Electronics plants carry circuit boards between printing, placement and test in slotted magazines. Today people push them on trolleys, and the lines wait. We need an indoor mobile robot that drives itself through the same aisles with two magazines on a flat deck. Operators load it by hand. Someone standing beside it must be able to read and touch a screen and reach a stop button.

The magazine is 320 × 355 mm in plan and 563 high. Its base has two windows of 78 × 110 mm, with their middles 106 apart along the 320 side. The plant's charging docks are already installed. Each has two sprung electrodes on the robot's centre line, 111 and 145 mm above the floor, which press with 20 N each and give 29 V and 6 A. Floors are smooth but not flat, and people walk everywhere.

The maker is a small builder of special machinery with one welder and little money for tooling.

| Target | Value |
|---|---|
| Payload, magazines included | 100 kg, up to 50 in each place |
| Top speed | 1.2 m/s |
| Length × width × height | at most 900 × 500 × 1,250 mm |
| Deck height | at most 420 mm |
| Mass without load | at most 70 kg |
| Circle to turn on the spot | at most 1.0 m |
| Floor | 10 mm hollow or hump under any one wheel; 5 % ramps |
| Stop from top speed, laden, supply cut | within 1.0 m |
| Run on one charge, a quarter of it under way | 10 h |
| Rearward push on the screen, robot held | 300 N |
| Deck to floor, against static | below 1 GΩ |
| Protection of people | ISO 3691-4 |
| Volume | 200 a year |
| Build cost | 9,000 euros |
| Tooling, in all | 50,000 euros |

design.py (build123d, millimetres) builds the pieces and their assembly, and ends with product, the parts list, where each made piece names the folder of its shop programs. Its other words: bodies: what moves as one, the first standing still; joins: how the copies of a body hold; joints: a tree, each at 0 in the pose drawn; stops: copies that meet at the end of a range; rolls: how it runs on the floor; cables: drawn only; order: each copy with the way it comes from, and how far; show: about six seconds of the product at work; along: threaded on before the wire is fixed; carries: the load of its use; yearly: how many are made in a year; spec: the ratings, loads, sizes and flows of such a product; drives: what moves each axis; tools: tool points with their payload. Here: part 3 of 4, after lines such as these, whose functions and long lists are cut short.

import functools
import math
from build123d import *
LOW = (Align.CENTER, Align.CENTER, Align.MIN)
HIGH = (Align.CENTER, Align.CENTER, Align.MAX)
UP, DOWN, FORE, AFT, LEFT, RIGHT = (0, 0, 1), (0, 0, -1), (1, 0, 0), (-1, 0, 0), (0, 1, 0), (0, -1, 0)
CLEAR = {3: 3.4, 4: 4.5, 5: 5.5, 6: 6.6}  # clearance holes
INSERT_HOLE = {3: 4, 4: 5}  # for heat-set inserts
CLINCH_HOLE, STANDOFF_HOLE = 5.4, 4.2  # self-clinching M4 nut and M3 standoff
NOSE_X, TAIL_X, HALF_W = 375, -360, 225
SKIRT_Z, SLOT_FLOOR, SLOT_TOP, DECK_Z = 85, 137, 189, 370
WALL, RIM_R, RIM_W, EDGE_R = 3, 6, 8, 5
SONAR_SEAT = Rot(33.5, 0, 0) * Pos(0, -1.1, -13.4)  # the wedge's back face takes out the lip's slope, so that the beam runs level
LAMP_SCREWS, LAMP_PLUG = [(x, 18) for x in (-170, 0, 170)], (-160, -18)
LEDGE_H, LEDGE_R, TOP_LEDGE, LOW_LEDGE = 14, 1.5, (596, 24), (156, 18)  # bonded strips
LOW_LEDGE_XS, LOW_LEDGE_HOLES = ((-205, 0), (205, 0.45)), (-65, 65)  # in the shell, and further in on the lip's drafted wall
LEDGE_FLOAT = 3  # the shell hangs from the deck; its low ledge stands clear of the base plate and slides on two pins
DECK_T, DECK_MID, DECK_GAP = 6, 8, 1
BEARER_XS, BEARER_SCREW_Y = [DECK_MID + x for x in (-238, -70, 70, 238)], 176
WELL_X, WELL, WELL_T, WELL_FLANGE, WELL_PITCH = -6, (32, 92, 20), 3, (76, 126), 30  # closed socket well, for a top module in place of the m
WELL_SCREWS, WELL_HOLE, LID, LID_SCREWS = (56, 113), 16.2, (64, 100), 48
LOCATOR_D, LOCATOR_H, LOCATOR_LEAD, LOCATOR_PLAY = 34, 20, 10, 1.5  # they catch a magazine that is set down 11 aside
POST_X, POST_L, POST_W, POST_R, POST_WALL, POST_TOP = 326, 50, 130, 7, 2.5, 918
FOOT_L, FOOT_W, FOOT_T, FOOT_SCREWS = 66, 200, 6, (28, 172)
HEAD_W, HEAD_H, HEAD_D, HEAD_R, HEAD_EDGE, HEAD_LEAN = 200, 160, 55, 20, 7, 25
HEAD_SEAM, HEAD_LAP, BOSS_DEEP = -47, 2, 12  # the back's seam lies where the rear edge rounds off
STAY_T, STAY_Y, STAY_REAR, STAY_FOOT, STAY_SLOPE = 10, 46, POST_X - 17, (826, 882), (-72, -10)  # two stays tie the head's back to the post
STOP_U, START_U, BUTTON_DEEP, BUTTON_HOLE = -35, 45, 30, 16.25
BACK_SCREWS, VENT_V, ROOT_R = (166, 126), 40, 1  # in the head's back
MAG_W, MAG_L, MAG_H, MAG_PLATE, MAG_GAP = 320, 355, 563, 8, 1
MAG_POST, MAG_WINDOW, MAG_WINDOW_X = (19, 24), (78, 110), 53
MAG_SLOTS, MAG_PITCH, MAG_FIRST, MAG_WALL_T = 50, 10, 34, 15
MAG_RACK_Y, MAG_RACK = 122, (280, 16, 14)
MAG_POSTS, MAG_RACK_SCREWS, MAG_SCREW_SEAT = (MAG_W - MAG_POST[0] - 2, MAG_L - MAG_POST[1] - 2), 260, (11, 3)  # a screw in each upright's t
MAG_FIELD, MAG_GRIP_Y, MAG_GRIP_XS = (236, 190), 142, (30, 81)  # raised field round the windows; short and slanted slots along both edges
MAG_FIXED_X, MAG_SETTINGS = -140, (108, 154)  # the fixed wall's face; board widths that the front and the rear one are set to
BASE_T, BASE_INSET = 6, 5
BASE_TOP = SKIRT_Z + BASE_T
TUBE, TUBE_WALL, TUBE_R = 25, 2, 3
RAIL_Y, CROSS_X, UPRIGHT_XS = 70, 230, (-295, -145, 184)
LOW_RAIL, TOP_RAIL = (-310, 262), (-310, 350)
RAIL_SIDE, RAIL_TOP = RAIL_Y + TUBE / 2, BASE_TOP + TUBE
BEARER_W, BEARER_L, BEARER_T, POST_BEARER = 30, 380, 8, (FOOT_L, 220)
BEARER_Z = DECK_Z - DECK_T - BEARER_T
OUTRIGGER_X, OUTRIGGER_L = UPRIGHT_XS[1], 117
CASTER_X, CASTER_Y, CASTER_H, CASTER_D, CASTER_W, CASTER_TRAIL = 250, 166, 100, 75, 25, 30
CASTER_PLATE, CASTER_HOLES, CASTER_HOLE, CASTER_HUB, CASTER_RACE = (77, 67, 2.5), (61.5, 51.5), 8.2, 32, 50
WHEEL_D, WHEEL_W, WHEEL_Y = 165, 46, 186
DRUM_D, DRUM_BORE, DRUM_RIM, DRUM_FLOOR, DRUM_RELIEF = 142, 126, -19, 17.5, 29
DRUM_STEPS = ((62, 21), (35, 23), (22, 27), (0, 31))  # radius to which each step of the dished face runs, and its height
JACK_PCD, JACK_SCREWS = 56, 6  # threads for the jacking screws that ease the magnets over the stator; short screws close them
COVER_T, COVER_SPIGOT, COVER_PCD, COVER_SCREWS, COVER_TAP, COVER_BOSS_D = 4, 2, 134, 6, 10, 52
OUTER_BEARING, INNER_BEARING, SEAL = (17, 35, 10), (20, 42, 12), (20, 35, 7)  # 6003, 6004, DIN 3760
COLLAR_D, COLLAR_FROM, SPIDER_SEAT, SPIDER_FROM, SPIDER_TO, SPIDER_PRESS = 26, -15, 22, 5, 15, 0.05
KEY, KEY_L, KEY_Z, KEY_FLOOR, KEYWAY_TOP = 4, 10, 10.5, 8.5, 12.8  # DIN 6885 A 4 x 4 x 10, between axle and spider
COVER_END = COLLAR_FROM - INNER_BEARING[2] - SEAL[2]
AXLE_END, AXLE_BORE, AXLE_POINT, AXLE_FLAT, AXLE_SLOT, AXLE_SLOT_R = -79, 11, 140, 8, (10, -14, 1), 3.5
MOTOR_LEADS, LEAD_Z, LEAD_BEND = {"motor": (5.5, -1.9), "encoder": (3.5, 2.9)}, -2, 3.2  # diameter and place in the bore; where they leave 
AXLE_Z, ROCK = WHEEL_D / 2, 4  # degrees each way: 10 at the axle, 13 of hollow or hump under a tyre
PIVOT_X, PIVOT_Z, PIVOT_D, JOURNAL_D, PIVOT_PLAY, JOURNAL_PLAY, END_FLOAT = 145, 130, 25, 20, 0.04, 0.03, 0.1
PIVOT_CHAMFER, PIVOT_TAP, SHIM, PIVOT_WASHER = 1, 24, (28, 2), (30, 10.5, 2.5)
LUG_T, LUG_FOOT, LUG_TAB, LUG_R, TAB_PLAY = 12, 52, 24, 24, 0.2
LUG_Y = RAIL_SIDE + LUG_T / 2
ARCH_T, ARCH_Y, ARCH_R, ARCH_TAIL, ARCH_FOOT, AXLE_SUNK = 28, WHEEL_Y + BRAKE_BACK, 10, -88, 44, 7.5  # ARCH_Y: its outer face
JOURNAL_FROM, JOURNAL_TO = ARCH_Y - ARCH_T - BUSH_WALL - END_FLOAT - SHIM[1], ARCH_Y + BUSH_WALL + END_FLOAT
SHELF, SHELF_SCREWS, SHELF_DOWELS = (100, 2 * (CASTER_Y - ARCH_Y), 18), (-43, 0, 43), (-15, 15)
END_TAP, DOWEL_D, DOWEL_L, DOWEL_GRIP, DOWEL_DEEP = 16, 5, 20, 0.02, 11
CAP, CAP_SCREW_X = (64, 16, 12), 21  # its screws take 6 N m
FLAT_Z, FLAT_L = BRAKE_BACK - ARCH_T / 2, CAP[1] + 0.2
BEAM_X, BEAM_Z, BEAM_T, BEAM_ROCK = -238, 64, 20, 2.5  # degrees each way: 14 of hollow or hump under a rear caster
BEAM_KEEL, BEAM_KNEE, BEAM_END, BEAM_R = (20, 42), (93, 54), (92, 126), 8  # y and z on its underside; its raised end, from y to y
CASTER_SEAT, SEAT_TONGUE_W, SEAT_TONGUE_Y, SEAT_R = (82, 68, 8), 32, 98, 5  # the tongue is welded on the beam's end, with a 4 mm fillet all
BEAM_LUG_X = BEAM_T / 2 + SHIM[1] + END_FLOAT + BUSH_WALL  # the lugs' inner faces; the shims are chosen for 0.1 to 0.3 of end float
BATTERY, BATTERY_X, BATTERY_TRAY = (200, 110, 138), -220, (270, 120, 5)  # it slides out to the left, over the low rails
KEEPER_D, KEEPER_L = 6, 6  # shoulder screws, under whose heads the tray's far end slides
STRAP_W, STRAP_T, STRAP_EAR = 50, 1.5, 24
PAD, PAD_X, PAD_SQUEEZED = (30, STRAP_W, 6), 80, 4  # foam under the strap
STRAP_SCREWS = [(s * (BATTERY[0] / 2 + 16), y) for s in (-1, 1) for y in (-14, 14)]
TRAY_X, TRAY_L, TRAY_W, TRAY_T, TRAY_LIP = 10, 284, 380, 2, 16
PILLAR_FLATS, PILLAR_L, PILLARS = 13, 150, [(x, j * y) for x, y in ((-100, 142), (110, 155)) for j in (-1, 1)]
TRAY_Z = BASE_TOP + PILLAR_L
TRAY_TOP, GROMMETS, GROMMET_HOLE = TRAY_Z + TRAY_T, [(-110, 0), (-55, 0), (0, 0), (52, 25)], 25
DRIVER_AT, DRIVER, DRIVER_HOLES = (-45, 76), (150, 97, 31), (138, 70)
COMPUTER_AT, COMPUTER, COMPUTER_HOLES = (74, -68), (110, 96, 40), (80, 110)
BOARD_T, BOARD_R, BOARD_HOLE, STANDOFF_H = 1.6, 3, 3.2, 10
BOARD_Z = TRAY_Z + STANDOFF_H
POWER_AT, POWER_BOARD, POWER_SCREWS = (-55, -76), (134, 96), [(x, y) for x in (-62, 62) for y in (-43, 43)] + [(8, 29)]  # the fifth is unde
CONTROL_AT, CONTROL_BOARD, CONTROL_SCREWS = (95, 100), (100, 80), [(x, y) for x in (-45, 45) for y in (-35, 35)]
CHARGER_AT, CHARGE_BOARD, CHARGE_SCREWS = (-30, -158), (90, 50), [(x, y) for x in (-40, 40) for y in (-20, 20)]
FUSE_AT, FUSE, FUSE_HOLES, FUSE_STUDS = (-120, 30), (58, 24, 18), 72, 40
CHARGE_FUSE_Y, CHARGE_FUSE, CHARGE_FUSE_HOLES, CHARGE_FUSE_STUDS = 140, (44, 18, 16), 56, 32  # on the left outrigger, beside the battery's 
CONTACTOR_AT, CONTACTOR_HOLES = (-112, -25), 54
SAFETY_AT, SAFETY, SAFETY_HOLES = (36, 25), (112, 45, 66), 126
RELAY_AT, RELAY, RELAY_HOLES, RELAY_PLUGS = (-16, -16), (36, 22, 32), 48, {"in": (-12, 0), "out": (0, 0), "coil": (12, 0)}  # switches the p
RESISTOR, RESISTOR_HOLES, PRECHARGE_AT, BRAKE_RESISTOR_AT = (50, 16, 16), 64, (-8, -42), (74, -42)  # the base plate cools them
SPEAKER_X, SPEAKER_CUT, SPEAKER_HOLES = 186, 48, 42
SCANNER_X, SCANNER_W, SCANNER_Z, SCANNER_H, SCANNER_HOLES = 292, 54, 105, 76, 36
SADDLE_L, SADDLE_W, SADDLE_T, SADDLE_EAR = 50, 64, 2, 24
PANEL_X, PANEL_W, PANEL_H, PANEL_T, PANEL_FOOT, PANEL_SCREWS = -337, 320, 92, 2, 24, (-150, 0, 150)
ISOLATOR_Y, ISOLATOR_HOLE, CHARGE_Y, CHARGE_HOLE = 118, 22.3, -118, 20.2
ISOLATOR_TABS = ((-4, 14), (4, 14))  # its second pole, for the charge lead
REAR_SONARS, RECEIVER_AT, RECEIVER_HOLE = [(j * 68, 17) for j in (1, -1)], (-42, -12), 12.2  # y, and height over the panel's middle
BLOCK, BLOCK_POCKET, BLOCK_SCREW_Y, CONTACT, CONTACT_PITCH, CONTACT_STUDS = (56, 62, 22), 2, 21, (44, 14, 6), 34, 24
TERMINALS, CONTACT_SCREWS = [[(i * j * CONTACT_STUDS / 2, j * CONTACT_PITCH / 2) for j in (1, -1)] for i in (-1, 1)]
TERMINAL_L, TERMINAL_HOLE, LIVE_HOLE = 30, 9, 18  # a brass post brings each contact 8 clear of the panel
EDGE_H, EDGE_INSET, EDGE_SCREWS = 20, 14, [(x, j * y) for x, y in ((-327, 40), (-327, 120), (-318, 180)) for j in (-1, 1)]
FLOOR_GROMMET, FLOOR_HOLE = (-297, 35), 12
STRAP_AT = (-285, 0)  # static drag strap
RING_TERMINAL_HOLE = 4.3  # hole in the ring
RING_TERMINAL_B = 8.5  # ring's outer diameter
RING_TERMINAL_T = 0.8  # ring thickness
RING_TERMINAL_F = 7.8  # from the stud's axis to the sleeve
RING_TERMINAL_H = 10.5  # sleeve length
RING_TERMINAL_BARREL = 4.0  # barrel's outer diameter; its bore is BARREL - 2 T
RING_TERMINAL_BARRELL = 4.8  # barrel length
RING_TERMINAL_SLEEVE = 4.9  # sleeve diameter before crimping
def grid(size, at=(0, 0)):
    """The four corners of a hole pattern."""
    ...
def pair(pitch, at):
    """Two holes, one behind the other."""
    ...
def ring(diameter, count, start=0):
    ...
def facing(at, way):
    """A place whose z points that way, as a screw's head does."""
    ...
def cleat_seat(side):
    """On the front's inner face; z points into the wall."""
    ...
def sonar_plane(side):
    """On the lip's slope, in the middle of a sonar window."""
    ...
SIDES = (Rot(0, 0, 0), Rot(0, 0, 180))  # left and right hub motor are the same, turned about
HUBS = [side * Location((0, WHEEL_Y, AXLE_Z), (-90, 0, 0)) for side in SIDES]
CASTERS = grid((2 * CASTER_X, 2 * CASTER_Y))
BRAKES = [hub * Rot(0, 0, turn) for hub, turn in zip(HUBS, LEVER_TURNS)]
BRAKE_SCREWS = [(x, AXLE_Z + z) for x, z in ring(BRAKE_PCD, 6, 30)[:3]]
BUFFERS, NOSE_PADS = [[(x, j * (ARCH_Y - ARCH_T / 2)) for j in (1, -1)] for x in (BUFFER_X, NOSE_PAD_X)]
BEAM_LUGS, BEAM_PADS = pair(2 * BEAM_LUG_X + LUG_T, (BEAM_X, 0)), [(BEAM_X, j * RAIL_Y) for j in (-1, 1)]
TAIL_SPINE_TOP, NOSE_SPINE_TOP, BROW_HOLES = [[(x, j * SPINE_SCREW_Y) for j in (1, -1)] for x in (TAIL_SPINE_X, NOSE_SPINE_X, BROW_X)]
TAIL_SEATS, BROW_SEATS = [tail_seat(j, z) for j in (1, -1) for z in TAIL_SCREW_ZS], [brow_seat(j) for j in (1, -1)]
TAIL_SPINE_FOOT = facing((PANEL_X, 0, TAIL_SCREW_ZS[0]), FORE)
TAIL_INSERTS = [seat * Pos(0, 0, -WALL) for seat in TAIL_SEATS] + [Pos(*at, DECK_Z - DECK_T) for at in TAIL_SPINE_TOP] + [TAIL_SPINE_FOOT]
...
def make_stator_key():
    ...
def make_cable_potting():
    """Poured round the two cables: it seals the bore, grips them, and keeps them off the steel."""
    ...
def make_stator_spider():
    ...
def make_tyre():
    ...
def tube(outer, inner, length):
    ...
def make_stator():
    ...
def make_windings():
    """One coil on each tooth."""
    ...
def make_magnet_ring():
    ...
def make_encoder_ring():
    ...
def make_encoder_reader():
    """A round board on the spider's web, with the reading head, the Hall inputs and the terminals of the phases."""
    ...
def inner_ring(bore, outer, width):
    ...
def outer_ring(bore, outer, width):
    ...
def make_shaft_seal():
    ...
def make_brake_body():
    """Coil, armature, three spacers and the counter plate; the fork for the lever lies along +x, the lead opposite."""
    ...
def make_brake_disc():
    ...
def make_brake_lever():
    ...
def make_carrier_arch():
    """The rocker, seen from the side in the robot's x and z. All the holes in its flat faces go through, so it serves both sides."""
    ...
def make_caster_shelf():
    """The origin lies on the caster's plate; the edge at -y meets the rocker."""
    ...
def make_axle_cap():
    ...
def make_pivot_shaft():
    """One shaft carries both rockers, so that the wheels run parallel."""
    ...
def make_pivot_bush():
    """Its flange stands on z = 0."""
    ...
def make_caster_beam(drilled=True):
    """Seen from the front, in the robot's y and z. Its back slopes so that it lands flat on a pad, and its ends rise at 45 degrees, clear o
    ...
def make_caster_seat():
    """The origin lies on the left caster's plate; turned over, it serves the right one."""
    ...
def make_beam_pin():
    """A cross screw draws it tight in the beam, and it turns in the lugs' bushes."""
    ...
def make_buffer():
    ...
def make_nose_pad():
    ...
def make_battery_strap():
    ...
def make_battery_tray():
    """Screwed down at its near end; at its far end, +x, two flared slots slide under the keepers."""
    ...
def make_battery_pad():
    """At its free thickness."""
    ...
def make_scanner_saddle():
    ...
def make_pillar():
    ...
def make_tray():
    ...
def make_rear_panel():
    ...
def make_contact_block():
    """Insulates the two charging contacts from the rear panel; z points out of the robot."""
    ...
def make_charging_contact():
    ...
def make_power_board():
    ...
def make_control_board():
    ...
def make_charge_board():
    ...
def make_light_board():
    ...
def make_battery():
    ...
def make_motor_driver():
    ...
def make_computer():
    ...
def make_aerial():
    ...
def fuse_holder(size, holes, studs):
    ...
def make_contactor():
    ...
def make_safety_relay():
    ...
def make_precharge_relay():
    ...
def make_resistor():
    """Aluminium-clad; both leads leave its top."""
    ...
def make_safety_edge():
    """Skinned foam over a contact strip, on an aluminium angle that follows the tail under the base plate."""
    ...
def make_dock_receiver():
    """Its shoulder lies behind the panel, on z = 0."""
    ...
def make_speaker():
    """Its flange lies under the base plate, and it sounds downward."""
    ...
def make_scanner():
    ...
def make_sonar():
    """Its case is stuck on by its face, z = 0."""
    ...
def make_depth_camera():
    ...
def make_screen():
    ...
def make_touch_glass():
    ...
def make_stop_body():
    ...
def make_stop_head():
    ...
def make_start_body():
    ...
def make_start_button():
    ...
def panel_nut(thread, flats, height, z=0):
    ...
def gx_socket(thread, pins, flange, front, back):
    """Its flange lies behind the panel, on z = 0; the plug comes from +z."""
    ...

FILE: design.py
def m12_socket(pins, keys):
    """Female, to IEC 61076-2-101. Its flange lies behind the panel, on z = 0; keys: the angles of its keyways."""
    with BuildPart() as socket:
        revolve(turned((0, 9.5), (4.2, 9.5), (4.2, 1), (6, 1), (6, 10), (7.6, 10), (8, 9.6), (8, 0), (10, 0), (10, -3), (8, -3), (8, -9), (0, -9)), Axis.Z)
        with Locations((0, 0, 1)):
            with PolarLocations(2.75, pins, 180 / pins):
                Cylinder(0.5, 10, align=LOW, mode=Mode.SUBTRACT)
            with Locations(*[Rot(0, 0, angle) * Pos(4.2, 0) for angle in keys]):
                Box(0.7, 0.9, 10, align=LOW, mode=Mode.SUBTRACT)
        with Locations((0, 0, -9)):  # solder cups
            with PolarLocations(2.75, pins, 180 / pins):
                Cylinder(0.7, 4, align=HIGH)
    return socket.part


def make_ring_terminal_terminal():
    with BuildPart() as terminal:
        with BuildSketch():
            Circle(RING_TERMINAL_B / 2)
            with Locations((RING_TERMINAL_F / 2 - 0.1, 0)):
                Rectangle(RING_TERMINAL_F - 0.2, 0.85 * RING_TERMINAL_BARREL)  # the neck, which runs into the barrel
            Circle(RING_TERMINAL_HOLE / 2, mode=Mode.SUBTRACT)
        extrude(amount=RING_TERMINAL_T)
        with BuildSketch(Plane.YZ.offset(RING_TERMINAL_F - 0.8)):
            with Locations((0, RING_TERMINAL_BARREL / 2)):
                Circle(RING_TERMINAL_BARREL / 2)
                Circle(RING_TERMINAL_BARREL / 2 - RING_TERMINAL_T, mode=Mode.SUBTRACT)
        extrude(amount=RING_TERMINAL_BARRELL)
    return terminal.part


def make_ring_terminal_sleeve():
    with BuildPart() as sleeve:
        with BuildSketch(Plane.YZ.offset(RING_TERMINAL_F)):
            with Locations((0, RING_TERMINAL_BARREL / 2)):
                Circle(RING_TERMINAL_SLEEVE / 2)
                Circle(RING_TERMINAL_BARREL / 2 + 0.03, mode=Mode.SUBTRACT)
        extrude(amount=RING_TERMINAL_H)
        fillet(sleeve.edges().filter_by(GeomType.CIRCLE).group_by(Axis.X)[-1].sort_by(SortBy.RADIUS)[-1], 0.2)
    return sleeve.part


def make_isolator():
    """Its shoulder lies behind the panel, on z = 0."""
    with BuildPart() as body:
        revolve(turned((0, 2), (7.1, 2), (7.1, 4.2), (5.1, 4.2), (5.1, 9), (11, 9), (11, 0), (20, 0), (20, -32), (0, -32)), Axis.Z)
        with Locations((0, 0, -32)):
            with GridLocations(20, 0, 2, 1):
                Cylinder(4.5, 10, align=HIGH)  # studs with their nuts
            with Locations(*ISOLATOR_TABS):
                Box(0.8, 6.3, 10, align=HIGH)
    return body.part


def make_isolator_knob():
    with BuildPart() as knob:
        revolve(turned((0, 2.1), (7, 2.1), (7, 4.1), (5, 4.1), (5, 9.1), (10.5, 9.1), (10.5, 11), (0, 11)), Axis.Z)
        with BuildSketch(Plane.XY.offset(9.1)):
            SlotOverall(20, 6)
        extrude(amount=7)
    return knob.part


def make_drag_strap():
    """Its tail lies on the floor."""
    drop = SKIRT_Z - 1
    with BuildPart() as strap:
        extrude(Plane.XZ * folded([(12, -1), (-14, -1), (-24, -drop), (-46, -drop)], 2, 4), amount=10, both=True)
        Hole(CLEAR[4] / 2)
    return strap.part


def grommet(hole, panel, lip):
    r = hole / 2
    with BuildPart() as rubber:
        with Locations((0, 0, 1), (0, 0, -panel - 1)):
            Cylinder(r + lip, 2)
        fillet(rubber.edges().filter_by(GeomType.CIRCLE), 0.8)
        Cylinder(r, panel, align=HIGH)
        Hole(r - 3)
    return rubber.part


# ================================================================ magazines, bought; the fixed wall is at -x

def make_magazine_frame():
    """Windowed base and top, four uprights, and the rod that stops the boards."""
    with BuildPart() as frame:
        with BuildSketch(Plane.XY, Plane.XY.offset(MAG_H - MAG_PLATE)):
            RectangleRounded(MAG_W, MAG_L, 4)
        extrude(amount=MAG_PLATE)
        with BuildSketch(Plane.XY.offset(MAG_H)):  # the top is sunk between its rim, its middle field and four corner bosses
            RectangleRounded(MAG_W - 24, MAG_L - 24, 4)
            RectangleRounded(*MAG_FIELD, 8, mode=Mode.SUBTRACT)
            with GridLocations(MAG_W - 52, MAG_L - 52, 2, 2):
                Circle(7, mode=Mode.SUBTRACT)
        extrude(amount=-4, mode=Mode.SUBTRACT)
        with BuildSketch(Plane.XY.offset(MAG_PLATE)):  # ribs round and across the base's field
            RectangleRounded(*MAG_FIELD, 8)
            RectangleRounded(MAG_FIELD[0] - 16, MAG_FIELD[1] - 16, 4, mode=Mode.SUBTRACT)
            Rectangle(8, MAG_FIELD[1])
        extrude(amount=4)
        with BuildSketch():
            with GridLocations(2 * MAG_WINDOW_X, 0, 2, 1):
                RectangleRounded(*MAG_WINDOW, 6)
            with GridLocations(2 * MAG_GRIP_XS[0], 2 * MAG_GRIP_Y, 2, 2):
                SlotOverall(22, 9)
            with GridLocations(0, 2 * MAG_GRIP_Y - 12, 1, 2):
                Circle(4.5)
            with Locations(*[Location((x, y), -math.copysign(35, x * y)) for x, y in grid((2 * MAG_GRIP_XS[1], 2 * MAG_GRIP_Y))]):
                SlotOverall(34, 9)
        extrude(amount=MAG_H, mode=Mode.SUBTRACT)
        with BuildSketch(Plane.XY.offset(MAG_PLATE)):
            with GridLocations(*MAG_POSTS, 2, 2):
                RectangleRounded(*MAG_POST, 2)
            with Locations((MAG_W / 2 - 56, 12 - MAG_L / 2)):
                Circle(4)
        extrude(amount=MAG_H - 2 * MAG_PLATE)
        with Locations(*[(x, y, MAG_H) for x, y in grid(MAG_POSTS)]):
            CounterBoreHole(2.5, MAG_SCREW_SEAT[0] / 2, MAG_SCREW_SEAT[1], 20)
    return frame.part


def make_magazine_rack():
    """One of the four toothed bars along which the wall is set."""
    with BuildPart() as rack:
        Box(*MAG_RACK, align=LOW)
        chamfer(rack.edges().group_by(Axis.Z)[-1], 1.5)
        with GridLocations(MAG_RACK_SCREWS, 0, 2, 1):
            Hole(2.5)
    return rack.part


def grooved_wall(length, ribbed):
    """Its grooves, 5 x 3.5, open toward +x at x = 0."""
    low, high = MAG_FIRST - MAG_PITCH - 2, MAG_H - MAG_PLATE - MAG_RACK[2]
    with BuildPart() as wall:
        with BuildSketch(Plane.XZ):
            Polygon((0, low), (0, high), (-MAG_WALL_T, high), (-MAG_WALL_T, low), align=None)
            with Locations(*[(0, MAG_FIRST + k * MAG_PITCH) for k in range(MAG_SLOTS)]):
                Rectangle(7, 5, mode=Mode.SUBTRACT)
        extrude(amount=length / 2, both=True)
        if ribbed:
            with BuildSketch(Plane.YZ.offset(-MAG_WALL_T)):
                with Locations((0, MAG_H / 2)):
                    with GridLocations(80, MAG_PITCH, 3, 44):
                        Rectangle(72, MAG_PITCH - 3)
            extrude(amount=6, mode=Mode.SUBTRACT)
    return wall.part


def make_fixed_wall():
    return grooved_wall(MAG_L - 2 * MAG_POST[1] - 2, False)


def make_sliding_wall():
    return grooved_wall(MAG_L - 16, True)


def make_wall_frame():
    """Aluminium frame behind the sliding wall."""
    height = MAG_H - 2 * (MAG_PLATE + MAG_RACK[2])
    with BuildPart() as frame:
        with BuildSketch(Plane.YZ.offset(-MAG_WALL_T)):
            with Locations((0, MAG_H / 2)):
                Rectangle(MAG_L - 48, height)
                Rectangle(MAG_L - 100, height - 68, mode=Mode.SUBTRACT)
        extrude(amount=-16)
        with BuildSketch(Plane.YZ.offset(-MAG_WALL_T)):  # tabs that clip the wall's panels
            with Locations((0, MAG_H / 2)):
                with GridLocations(MAG_L - 74, 70, 2, 6):
                    Rectangle(10, 24)
        extrude(amount=-19)
    return frame.part


def make_wall_shoe():
    """Aluminium shoe under the sliding wall's first groove, from rack to rack."""
    with BuildPart() as shoe:
        with BuildSketch(Plane.XZ):
            Polygon((0, 0), (0, 9), (6, 9), (6, 5), (24, 5), (24, 0), align=None)
        extrude(amount=MAG_RACK_Y, both=True)
    return shoe.part


def make_wall_lock():
    """Its foot reaches under the wall; its lever stands behind it."""
    foot = MAG_RACK[2]
    with BuildPart() as lock:
        with BuildSketch(Plane.XZ) as side:
            Polygon((8, 0), (8, foot), (-MAG_WALL_T, foot), (-MAG_WALL_T, 42), (-24, 46), (-26, 68), (-32, 68), (-36, 22), (-36, 0), align=None)
            fillet(side.vertices().filter_by(lambda v: v.X < -20 or v.X > 0), 2.5)
            with Locations((-26, 10)):
                Circle(3, mode=Mode.SUBTRACT)
        extrude(amount=6, both=True)
    return lock.part


# ================================================================ standard fasteners

def screw(d, length, head, key):
    """head: its half section, from the shank outward and back to the axis. key: across the socket's flats."""
    top = max(z for _, z in head)
    with BuildPart() as part:
        revolve(turned((0, -length), (0.4 * d, -length), (d / 2, 0.1 * d - length), *head), Axis.Z)
        with BuildSketch(Plane.XY.offset(top)):
            RegularPolygon(key / 2, 6, major_radius=False)
        extrude(amount=-0.42 * d, mode=Mode.SUBTRACT)
    return part.part


def cap_screw(d, length):
    r, key = {4: (3.5, 3), 5: (4.25, 4), 6: (5, 5), 8: (6.5, 6), 10: (8, 8)}[d]
    return screw(d, length, [(d / 2, 0), (r, 0), (r, 0.9 * d), (0.9 * r, d), (0, d)], key)


def button_screw(d, length):
    r, h, key = {3: (2.85, 1.65, 2), 4: (3.8, 2.2, 2.5), 5: (4.75, 2.75, 3), 6: (5.25, 3.3, 4)}[d]
    return screw(d, length, [(d / 2, 0), (r, 0), (r, 0.15 * h), (0.9 * r, 0.45 * h), (0.7 * r, 0.8 * h), (0.45 * r, h), (0, h)], key)


def sunk_screw(d, length):
    return screw(d, length, [(d / 2, -0.62 * d), (1.12 * d, 0), (0, 0)], {4: 2.5, 5: 3, 6: 4}[d])


def make_tray_keeper():
    return screw(5, 9.5, [(2.5, 0), (KEEPER_D / 2, 0), (KEEPER_D / 2, KEEPER_L), (5, KEEPER_L), (5, KEEPER_L + 4.5), (0, KEEPER_L + 4.5)], 3)


def make_dowel():
    with BuildPart() as dowel:
        Cylinder(DOWEL_D / 2, DOWEL_L, align=LOW)
        chamfer(dowel.edges().filter_by(GeomType.CIRCLE), 0.5)
    return dowel.part


def insert(d, length):
    with BuildPart() as bush:
        Cylinder(INSERT_HOLE[d] / 2, length, align=HIGH)
        Hole(d / 2)
    return bush.part


def make_clinch_nut():
    with BuildPart() as nut:
        revolve(turned((2, -0.9), (CLINCH_HOLE / 2, -0.9), (CLINCH_HOLE / 2, 0), (3.95, 0), (3.95, 2), (2, 2)), Axis.Z)
    return nut.part


def hexagon_post(d, flats, length, stud):
    """Male-female standoff; its shoulder lies on z = 0."""
    r = d / 2
    with BuildPart() as post:
        Cylinder(0.59 * flats, length, align=LOW)
        chamfer(post.edges().filter_by(GeomType.CIRCLE), 0.08 * flats)
        with BuildSketch():
            RegularPolygon(flats / 2, 6, major_radius=False, rotation=30)
        extrude(amount=length, mode=Mode.INTERSECT)
        with Locations((0, 0, length)):
            Hole(r, 12)
        revolve(turned((0, 0), (r - 0.5, 0), (r - 0.5, -1.2), (r, -1.2), (r, 0.5 - stud), (r - 0.5, -stud), (0, -stud)), Axis.Z)  # stud with its undercut
    return post.part


# ================================================================ assembly

def on(spots, z, way=UP):
    return [facing((x, y, z), way) for x, y in spots]


def within(places, *inner):
    """Each of the inner places in each of the outer ones."""
    return [outer * place for outer in places for place in inner]


if __name__ == "__main__":
    along_x, along_y, flipped = Rot(0, 90, 0), Rot(-90, 0, 0), Rot(180, 0, 0)
    caster_tops = [Pos(x, y, CASTER_H) for x, y in CASTERS]
    caster_axles = within(caster_tops, Location((-CASTER_TRAIL, 0, CASTER_D / 2 - CASTER_H), (90, 0, 0)))
    arches = [Plane((0, y, 0), FORE, RIGHT).location for y in (ARCH_Y, ARCH_T - ARCH_Y)]
    shelves = [Pos(CASTER_X, 0, 0) * side * Pos(0, CASTER_Y, CASTER_H) for side in SIDES]
    shelf_edges = within(shelves, Plane((0, -SHELF[1] / 2, SHELF[2] / 2), FORE, RIGHT).location)
    pivots = [Pos(PIVOT_X, 0, PIVOT_Z) * side * along_y for side in SIDES]  # z runs outward
    beam_at = Plane((BEAM_X, 0, BEAM_Z), LEFT, FORE).location
    beam_sides = [Pos(BEAM_X, 0, BEAM_Z) * side * Plane((0, 0, 0), LEFT, AFT).location for side in SIDES]  # front and rear; z runs toward the beam
    caps = within(SIDES, Pos(0, WHEEL_Y + FLAT_Z, AXLE_Z - AXLE_FLAT))
    battery_at = Location((BATTERY_X, 0, RAIL_TOP + BATTERY_TRAY[2]), (0, 0, -90))
    ledge_sides = [side * Pos(0, HALF_W - WALL, 0) for side in SIDES]
    sockets = [Pos(WELL_X, k * WELL_PITCH, DECK_Z - DECK_T - WELL[2] - WELL_T) for k in (-1, 0, 1)]
    lid_screws = pair(LID_SCREWS, (WELL_X, 0))
    terminals = within([PANEL_FACE.location], *[Plane((x, y, BLOCK[2] - BLOCK_POCKET), LEFT, DOWN).location for x, y in TERMINALS])
    behind_panel = PANEL_FACE.offset(-PANEL_T).location
    isolator_at, charge_at, receiver_at = [behind_panel * Pos(-y, z) for y, z in ((ISOLATOR_Y, 0), (CHARGE_Y, 0), RECEIVER_AT)]
    stop_at, start_at = CROWN.location * Pos(STOP_U, 0), CROWN.location * Pos(START_U, 0)
    sliders = [m * Pos(MAG_FIXED_X + width, 0, 0) * Rot(0, 0, 180) for m, width in zip(MAGAZINES, MAG_SETTINGS)]
    mag_ends = (Pos(0, 0, MAG_PLATE), Pos(0, 0, MAG_H - MAG_PLATE) * flipped)

    def copies(piece, places):
        return [place * piece for place in places]

    assembly = Compound(children=[
        Pos(0, 0, SKIRT_Z) * make_base_plate(),  # Base plate-1
        *copies(make_low_rail(), [Pos(LOW_RAIL[0], j * RAIL_Y, BASE_TOP + TUBE / 2) * along_x for j in (-1, 1)]),  # Low rail
        *copies(make_cross_rail(), [Pos(i * CROSS_X, TUBE / 2 - RAIL_Y, BASE_TOP + TUBE / 2) * along_y for i in (-1, 1)]),  # Cross rail
        *copies(make_outrigger(), [Pos(OUTRIGGER_X, 0, BASE_TOP + TUBE / 2) * side * Pos(0, RAIL_SIDE, 0) * along_y for side in SIDES[::-1]]),  # Outrigger
        *copies(make_pivot_lug(), [Plane((PIVOT_X, j * LUG_Y, PIVOT_Z), FORE, RIGHT).location for j in (-1, 1)]),  # Pivot lug
        *copies(make_beam_lug(), within(beam_sides, Pos(0, 0, -BEAM_LUG_X))),  # Beam lug
        Pos(0, 0, BASE_TOP) * make_bumper_bar(),  # Bumper bar-1
        *copies(make_upright(), [Pos(x, j * RAIL_Y, RAIL_TOP) for j in (-1, 1) for x in UPRIGHT_XS]),  # Upright
        *copies(make_top_rail(), [Pos(TOP_RAIL[0], j * RAIL_Y, BEARER_Z - TUBE / 2) * along_x for j in (-1, 1)]),  # Top rail
        *copies(make_deck_bearer(), [Pos(x, 0, BEARER_Z) for x in BEARER_XS]),  # Deck bearer
        Pos(POST_X, 0, BEARER_Z) * make_post_bearer(),  # Post bearer-1

        *copies(make_caster_plate(), caster_tops),  # Caster plate
        *copies(make_caster_fork(), caster_tops),  # Caster fork
        *copies(make_caster_wheel(), caster_axles),  # Caster wheel
        *copies(make_caster_tread(), caster_axles),  # Caster tread
        *copies(cap_screw(8, 10), within(caster_tops[:2], *on(grid(CASTER_HOLES), -CASTER_PLATE[2], DOWN))),  # Caster screw
        *copies(cap_screw(8, 16), within(shelves, *on(grid(CASTER_HOLES), -CASTER_PLATE[2], DOWN))),  # Front caster screw

        *copies(make_axle(), HUBS),  # Axle
        *copies(make_cable_potting(), HUBS),  # Cable potting
        *copies(make_stator_key(), within(HUBS, Plane((0, KEY_FLOOR, KEY_Z), UP, LEFT).location)),  # Stator key
        *copies(make_stator_spider(), within(HUBS, Rot(0, 0, 90))),  # Stator spider
        *copies(make_stator(), HUBS),  # Stator
        *copies(make_windings(), HUBS),  # Stator windings
        *copies(make_encoder_reader(), within(HUBS, Pos(0, 0, SPIDER_FROM - BOARD_T))),  # Encoder reader
        *copies(inner_ring(*OUTER_BEARING), within(HUBS, Pos(0, 0, DRUM_FLOOR))),  # Drum bearing inner ring
        *copies(outer_ring(*OUTER_BEARING), within(HUBS, Pos(0, 0, DRUM_FLOOR))),  # Drum bearing outer ring
        *copies(inner_ring(*INNER_BEARING), within(HUBS, Pos(0, 0, COLLAR_FROM - INNER_BEARING[2]))),  # Cover bearing inner ring
        *copies(outer_ring(*INNER_BEARING), within(HUBS, Pos(0, 0, COLLAR_FROM - INNER_BEARING[2]))),  # Cover bearing outer ring
        *copies(make_hub_drum(), HUBS),  # Hub drum
        *copies(make_magnet_ring(), HUBS),  # Rotor magnet ring
        *copies(make_tyre(), HUBS),  # Tyre
        *copies(make_hub_cover(), HUBS),  # Hub cover
        *copies(make_shaft_seal(), within(HUBS, Pos(0, 0, COVER_END))),  # Shaft seal
        *copies(make_encoder_ring(), within(HUBS, Pos(0, 0, DRUM_RIM + COVER_SPIGOT))),  # Encoder ring
        *copies(button_screw(4, 10), within(HUBS, *on(ring(COVER_PCD, COVER_SCREWS), DRUM_RIM - COVER_T, DOWN))),  # Hub screw
        *copies(button_screw(4, 6), within(HUBS, *on(ring(JACK_PCD, JACK_SCREWS), DRUM_STEPS[2][1]))),  # Drum screw
        *copies(make_brake_body(), BRAKES),  # Brake body
        *copies(make_brake_disc(), HUBS),  # Brake disc
        *copies(make_brake_lever(), BRAKES),  # Brake lever
        *copies(cap_screw(5, 40), [facing((x, j * (ARCH_Y - ARCH_T), z), (0, -j, 0)) for j in (1, -1) for x, z in BRAKE_SCREWS]),  # Brake screw

        Plane((PIVOT_X, 0, PIVOT_Z), FORE, RIGHT).location * make_pivot_shaft(),  # Pivot shaft-1
        *copies(cap_screw(6, 25), on([(PIVOT_X, j * LUG_Y) for j in (-1, 1)], PIVOT_Z + LUG_R)),  # Lug screw
        *copies(tube(SHIM[0], JOURNAL_D + 0.1, SHIM[1]), within(pivots, Pos(0, 0, JOURNAL_FROM))),  # Pivot shim
        *copies(tube(*PIVOT_WASHER), within(pivots, Pos(0, 0, JOURNAL_TO))),  # Pivot washer
        *copies(cap_screw(10, 20), within(pivots, Pos(0, 0, JOURNAL_TO + PIVOT_WASHER[2]))),  # Pivot screw
        *copies(make_carrier_arch(), arches),  # Carrier arch
        *copies(make_pivot_bush(), within(pivots, Pos(0, 0, ARCH_Y), Pos(0, 0, ARCH_Y - ARCH_T) * flipped)),  # Pivot bush
        *copies(make_caster_shelf(), shelves),  # Caster shelf
        *copies(make_dowel(), within(shelf_edges, *[Pos(x, 0, -DOWEL_L / 2) for x in SHELF_DOWELS])),  # Dowel
        *copies(cap_screw(6, 40), within(shelf_edges, *[Pos(x, 0, ARCH_T) for x in SHELF_SCREWS])),  # Shelf screw
        *copies(make_axle_cap(), caps),  # Axle cap
        *copies(cap_screw(6, 25), within(caps, *on(pair(2 * CAP_SCREW_X, (0, 0)), -CAP[2], DOWN))),  # Cap screw
        *copies(cap_screw(6, 8), on(BUFFERS, BASE_TOP)),  # Buffer screw
        *copies(make_buffer(), on(BUFFERS, BASE_TOP)),  # Buffer
        *copies(make_nose_pad(), on(NOSE_PADS, BASE_TOP)),  # Nose pad

        beam_at * Pos(0, -BEAM_Z) * make_caster_beam(),  # Caster beam-1
        *copies(make_caster_seat(), [caster_tops[0] * Pos(0, 0, CASTER_SEAT[2]) * flipped, caster_tops[1]]),  # Caster seat
        beam_at * make_beam_pin(),  # Beam pin-1
        facing((BEAM_X, 0, BEAM_KEEL[1]), DOWN) * cap_screw(6, 25),  # Beam screw-1
        *copies(make_pivot_bush(), within(beam_sides, Pos(0, 0, -BEAM_LUG_X))),  # Beam bush
        *copies(tube(SHIM[0], JOURNAL_D + 0.1, SHIM[1]), within(beam_sides, Pos(0, 0, -BEAM_T / 2 - SHIM[1]))),  # Beam shim
        *copies(make_nose_pad(), [Pos(*at, SKIRT_Z) * flipped for at in BEAM_PADS]),  # Beam pad

        *copies(hexagon_post(5, 8, TUBE, 8), on(TRAY_POSTS, BASE_TOP)),  # Tray post
        *copies(make_tray_keeper(), on(TRAY_POSTS[2:], RAIL_TOP)),  # Tray keeper
        battery_at * make_battery_tray(),  # Battery tray-1
        battery_at * make_battery(),  # Battery-1
        battery_at * make_battery_strap(),  # Battery strap-1
        *copies(make_battery_pad(), within([battery_at], *on(pair(2 * PAD_X, (0, 0)), BATTERY[2] + PAD_SQUEEZED))),  # Battery pad
        *copies(button_screw(4, 6), within([battery_at], *on(STRAP_SCREWS, STRAP_T))),  # Battery strap screw
        *copies(button_screw(5, 12), on(TRAY_POSTS[:2], RAIL_TOP + BATTERY_TRAY[2])),  # Battery tray screw
        *copies(button_screw(5, 8), on(BRACKET_SCREWS[:2], BASE_TOP + SADDLE_T) + on(BRACKET_SCREWS[2:], BASE_TOP + PANEL_T)),  # Bracket screw
        Pos(*FUSE_AT, BASE_TOP) * fuse_holder(FUSE, FUSE_HOLES, FUSE_STUDS),  # Main fuse-1
        Location((OUTRIGGER_X, CHARGE_FUSE_Y, RAIL_TOP), (0, 0, 90)) * fuse_holder(CHARGE_FUSE, CHARGE_FUSE_HOLES, CHARGE_FUSE_STUDS),  # Charge fuse-1
        Pos(*CONTACTOR_AT, BASE_TOP) * make_contactor(),  # Contactor-1
        Pos(*SAFETY_AT, BASE_TOP) * make_safety_relay(),  # Safety relay-1
        Pos(*RELAY_AT, BASE_TOP) * make_precharge_relay(),  # Precharge relay-1

        Pos(*PRECHARGE_AT, BASE_TOP) * make_resistor(),  # Precharge resistor-1
        Pos(*BRAKE_RESISTOR_AT, BASE_TOP) * make_resistor(),  # Braking resistor-1
        *copies(button_screw(4, 8), on(UNIT_SCREWS, BASE_TOP + 3) + on(CHARGE_FUSE_SCREWS, RAIL_TOP + 3) + on(TRAY_NUTS, TRAY_TOP + 3)),  # Unit screw
        Pos(SPEAKER_X, 0, SKIRT_Z) * make_speaker(),  # Loudspeaker-1
        *copies(button_screw(3, 6), on(BASE_M3, SKIRT_Z - 1, DOWN)),  # Speaker screw
        Pos(*STRAP_AT, SKIRT_Z) * make_drag_strap(),  # Drag strap-1
        facing((*STRAP_AT, SKIRT_Z - 2), DOWN) * button_screw(4, 8),  # Strap screw-1
        Pos(0, 0, SKIRT_Z) * make_safety_edge(),  # Safety edge-1
        *copies(button_screw(4, 6), on(EDGE_SCREWS, SKIRT_Z - 2, DOWN)),  # Edge screw
        Pos(*FLOOR_GROMMET, BASE_TOP) * grommet(FLOOR_HOLE, BASE_T, 1.5),  # Floor grommet-1
        Location((SCANNER_X, 0, BASE_TOP), (0, 0, 90)) * make_scanner_saddle(),  # Scanner saddle-1
        Pos(SCANNER_X, 0, SCANNER_Z) * make_scanner(),  # Laser scanner-1
        *copies(button_screw(4, 8), on([(SCANNER_X, j * SCANNER_HOLES / 2) for j in (-1, 1)], SCANNER_Z - SADDLE_T, DOWN)),  # Scanner screw

        Pos(PANEL_X, 0, BASE_TOP) * make_rear_panel(),  # Rear panel-1
        PANEL_FACE.location * make_contact_block(),  # Contact block-1
        *copies(make_charging_contact(), [PANEL_FACE.location * Pos(0, j * CONTACT_PITCH / 2, BLOCK[2] - BLOCK_POCKET) for j in (-1, 1)]),  # Charging contact
        *copies(cap_screw(4, 25), within([PANEL_FACE.location], *on(CONTACT_SCREWS, 0, DOWN))),  # Contact screw
        *copies(hexagon_post(4, 7, TERMINAL_L, CONTACT[2]), terminals),  # Terminal post
        *copies(make_ring_terminal_terminal(), within(terminals, Pos(0, 0, TERMINAL_L))),  # Ring terminal
        *copies(make_ring_terminal_sleeve(), within(terminals, Pos(0, 0, TERMINAL_L))),  # Ring terminal sleeve
        *copies(button_screw(4, 8), within(terminals, Pos(0, 0, TERMINAL_L + RING_TERMINAL_T))),  # Terminal screw
        *copies(cap_screw(4, 12), within([behind_panel], *on(pair(2 * BLOCK_SCREW_Y, (0, 0)), 0, DOWN))),  # Block screw
        isolator_at * make_isolator(),  # Isolator-1
        isolator_at * make_isolator_knob(),  # Isolator knob-1
        isolator_at * panel_nut(22, 27, 4, PANEL_T),  # Isolator nut-1
        charge_at * gx_socket(20, 4, 24, 13, 8.5),  # Charging socket-1
        charge_at * panel_nut(20, 23, 2, PANEL_T),  # Charging socket nut-1
        receiver_at * make_dock_receiver(),  # Dock receiver-1
        receiver_at * panel_nut(12, 17, 4, PANEL_T),  # Dock receiver nut-1

        *copies(make_pillar(), on(PILLARS, BASE_TOP)),  # Pillar
        *copies(cap_screw(6, 16), on(PILLARS, SKIRT_Z, DOWN)),  # Pillar screw
        Pos(TRAY_X, 0, TRAY_Z) * make_tray(),  # Electronics tray-1
        *copies(button_screw(6, 12), on(PILLARS, TRAY_TOP)),  # Tray screw
        *copies(make_clinch_nut(), on(TRAY_NUTS, TRAY_Z, DOWN)),  # Clinch nut
        *copies(tube(STANDOFF_HOLE, 3, STANDOFF_H), on(TRAY_STANDOFFS, TRAY_Z)),  # Standoff
        *copies(grommet(GROMMET_HOLE, TRAY_T, 3), on(GROMMETS, TRAY_TOP)),  # Grommet
        Pos(*DRIVER_AT, TRAY_TOP) * make_motor_driver(),  # Motor driver-1
        Pos(*COMPUTER_AT, TRAY_TOP) * make_computer(),  # Computer-1
        *copies(make_aerial(), [facing((COMPUTER_AT[0] + x, COMPUTER_AT[1] - COMPUTER[1] / 2, TRAY_TOP + 20), RIGHT) for x in (-24, -2)]),  # Aerial
        Pos(*POWER_AT, BOARD_Z) * make_power_board(),  # Power board-1
        Pos(*CONTROL_AT, BOARD_Z) * make_control_board(),  # Control board-1
        Pos(*CHARGER_AT, BOARD_Z) * make_charge_board(),  # Charge board-1
        *copies(button_screw(3, 6), on(TRAY_STANDOFFS, BOARD_Z + BOARD_T)),  # Board screw

        Pos(0, 0, 0) * make_left_shell(),  # Left shell-1
        Pos(0, 0, 0) * make_right_shell(),  # Right shell-1
        Pos(0, 0, 0) * make_lip(),  # Lip-1
        *copies(make_sonar_wedge(), [sonar_plane(j).location for j in (1, -1)]),  # Sonar wedge
        *copies(make_sonar(), [sonar_plane(j).location * SONAR_SEAT for j in (1, -1)] + [behind_panel * Pos(-y, z) for y, z in REAR_SONARS]),  # Sonar
        *copies(make_top_ledge(), within([Pos(DECK_MID, 0, DECK_Z - DECK_T)], *ledge_sides)),  # Top ledge
        *copies(make_low_ledge(), [Pos(x, 0, BASE_TOP + LEDGE_H + up) * side * Pos(0, -inset, 0) for (x, inset), up in zip(LOW_LEDGE_XS, (LEDGE_FLOAT, 0)) for side in ledge_sides]),  # Low ledge
        *copies(insert(4, 8), on(DECK_RIM, DECK_Z - DECK_T) + on(LEDGE_SCREWS, BASE_TOP, DOWN)),  # Ledge insert
        *copies(button_screw(4, 12), on(LEDGE_SCREWS, SKIRT_Z, DOWN)),  # Ledge screw
        *copies(button_screw(4, 16), on(LEDGE_PINS, SKIRT_Z, DOWN)),  # Shell screw
        Pos(0, 0, 0) * make_tail_spine(),  # Tail spine-1
        Pos(0, 0, 0) * make_nose_spine(),  # Nose spine-1
        *copies(insert(4, 8), TAIL_INSERTS + NOSE_INSERTS),  # Spine insert
        TAIL_SPINE_FOOT * Pos(0, 0, PANEL_T) * button_screw(4, 10),  # Tail spine screw-1
        *copies(sunk_screw(4, 16), on(NOSE_SPINE_TOP, BEARER_Z + BEARER_T)),  # Nose spine screw
        *copies(make_nose_cleat(), [cleat_seat(j) for j in (1, -1)]),  # Nose cleat
        *copies(button_screw(4, 10), TAIL_SEATS),  # Tail screw
        *copies(button_screw(4, 10), BROW_SEATS),  # Brow screw
        *copies(make_diffuser(), [p.location for p in LAMPS]),  # Diffuser
        *copies(make_light_board(), [p.location for p in LAMP_BOARDS]),  # Light board
        *copies(button_screw(3, 8), within([p.location for p in LAMP_BOARDS], *on(LAMP_SCREWS, 0, DOWN))),  # Light screw

        Pos(0, 0, DECK_Z) * make_deck(),  # Deck-1
        *copies(sunk_screw(6, 12), on(DECK_SCREWS, DECK_Z)),  # Deck screw
        *copies(sunk_screw(4, 12), on(DECK_RIM + lid_screws + TAIL_SPINE_TOP, DECK_Z)),  # Rim screw
        Pos(WELL_X, 0, DECK_Z - DECK_T) * make_socket_well(),  # Socket well-1
        *copies(insert(4, 8), on(lid_screws, DECK_Z - DECK_T)),  # Well insert
        *copies(button_screw(4, 8), on(grid(WELL_SCREWS, (WELL_X, 0)), DECK_Z - DECK_T - WELL_T, DOWN)),  # Well screw
        Pos(WELL_X, 0, DECK_Z) * make_well_lid(),  # Well lid-1
        sockets[0] * m12_socket(4, [90]),  # Expansion socket-1
        sockets[1] * m12_socket(4, [90, 180]),  # Network socket-1
        sockets[2] * m12_socket(8, [90]),  # Signal socket-1
        *copies(panel_nut(16, 19, 3), within(sockets, Pos(0, 0, WELL_T))),  # Expansion socket nut
        *copies(make_locator(), on(LOCATORS, DECK_Z)),  # Locator
        *copies(sunk_screw(5, 25), on(LOCATORS, DECK_Z + LOCATOR_H)),  # Locator screw

        Pos(POST_X, 0, DECK_Z + FOOT_T) * make_post_foot(),  # Post foot-1
        Pos(POST_X, 0, DECK_Z + FOOT_T) * make_post_collar(),  # Post collar-1
        Pos(POST_X, 0, DECK_Z + FOOT_T) * make_post(),  # Post-1
        Pos(POST_X, 0, DECK_Z + FOOT_T) * make_post_grout(),  # Post grout-1
        *copies(sunk_screw(6, 18), on(grid(FOOT_SCREWS, (POST_X, 0)), DECK_Z + FOOT_T)),  # Foot screw
        *copies(make_head_stay(), [Plane((0, j * STAY_Y + STAY_T / 2, 0), FORE, RIGHT).location for j in (1, -1)]),  # Head stay
        *copies(button_screw(5, 12), within([Pos(POST_X, 0, DECK_Z + FOOT_T)], *[facing(at, AFT) for at in stay_holes()]) + within([FACE.location], *on(STAY_SCREWS, WALL + 1 - HEAD_D))),  # Stay screw
        *copies(tube(15, 5.3, 1), within([FACE.location], *on(STAY_SCREWS, WALL - HEAD_D))),  # Stay washer
        Pos(0, 0, 0) * make_neck(),  # Neck-1
        FACE.location * make_head_back(),  # Head back-1
        FACE.location * make_head_housing(),  # Head housing-1
        *copies(insert(3, 6), within([FACE.location], *on(grid(BACK_SCREWS), -BOSS_DEEP, DOWN))),  # Head insert
        *copies(button_screw(3, 8), within([FACE.location], *on(grid(BACK_SCREWS), -BOSS_DEEP - WALL, DOWN))),  # Head screw
        FACE.location * make_screen(),  # Screen-1
        FACE.location * make_touch_glass(),  # Touch glass-1
        CHIN_FACE.location * make_depth_camera(),  # Depth camera-1
        stop_at * make_stop_body(),  # Emergency stop-1
        stop_at * make_stop_head(),  # Emergency stop head-1
        stop_at * Pos(0, 0, -WALL - 4) * panel_nut(16, 19, 4),  # Emergency stop nut-1
        start_at * make_start_body(),  # Start switch-1
        start_at * make_start_button(),  # Start button-1
        start_at * Pos(0, 0, 2 - WALL) * panel_nut(16, 18, 3, -5),  # Start switch nut-1

        *copies(make_magazine_frame(), MAGAZINES),  # Magazine frame
        *copies(make_magazine_rack(), within(within(MAGAZINES, *mag_ends), *[Pos(0, j * MAG_RACK_Y, 0) for j in (-1, 1)])),  # Magazine rack
        *copies(button_screw(5, 12), within(MAGAZINES, *on(grid(MAG_POSTS), MAG_H - MAG_SCREW_SEAT[1]), *within(mag_ends, *on(grid((MAG_RACK_SCREWS, 2 * MAG_RACK_Y)), MAG_RACK[2])))),  # Magazine screw
        *copies(make_fixed_wall(), within(MAGAZINES, Pos(MAG_FIXED_X, 0, 0))),  # Magazine fixed wall
        *copies(make_sliding_wall(), sliders),  # Magazine sliding wall
        *copies(make_wall_frame(), sliders),  # Magazine wall frame
        *copies(make_wall_shoe(), within(sliders, Pos(0, 0, MAG_PLATE + MAG_RACK[2]))),  # Magazine wall shoe
        *copies(make_wall_lock(), within(within(sliders, *mag_ends), *[Pos(0, j * (MAG_L / 2 - 16), 0) for j in (-1, 1)])),  # Magazine lock
    ])


# ================================================================ harness

def lead(d, colour, *points, moving=None):
    """A cable along straight runs through the points, with round bends. moving: (body, number of points that ride on it)."""
    points, through = [Vector(p) for p in points], []
    ways = [(b - a).normalized() for a, b in zip(points, points[1:])]

    def mark(k, point, way):
        if not through or (Vector(*through[-1][1]) - point).length > 1:
            through.append([moving[0] if moving and k < moving[1] else "frame", [round(v, 2) for v in point], [round(v, 3) for v in way]])

    mark(0, points[0], ways[0])
    for k in range(1, len(points) - 1):
        setback = LEAD_BEND * d * math.tan(math.radians(ways[k - 1].get_angle(ways[k])) / 2)
        mark(k, points[k] - ways[k - 1] * setback, ways[k - 1])
        mark(k, points[k] + ways[k] * setback, ways[k])
    mark(len(points), points[-1], ways[-1])
    return {"d": d, "finish": f"{colour} plastic", "through": through}


def plug(at, plugs, z):
    return lambda name, dx=0, dy=0: (at[0] + plugs[name][0] + dx, at[1] + plugs[name][1] + dy, z)


def down_to(point, z):
    """The last two points of a cable that arrives at height z."""
    return [(point[0], point[1], z), point]


def up_from(point, z):
    return down_to(point, z)[::-1]


def level(z, *spots):
    return [(x, y, z) for x, y in spots]


def over(start, end, z, *spots):
    """Up from one terminal, along at height z, and to the other."""
    return [*up_from(start, z), *level(z, *spots), *down_to(end, z)]
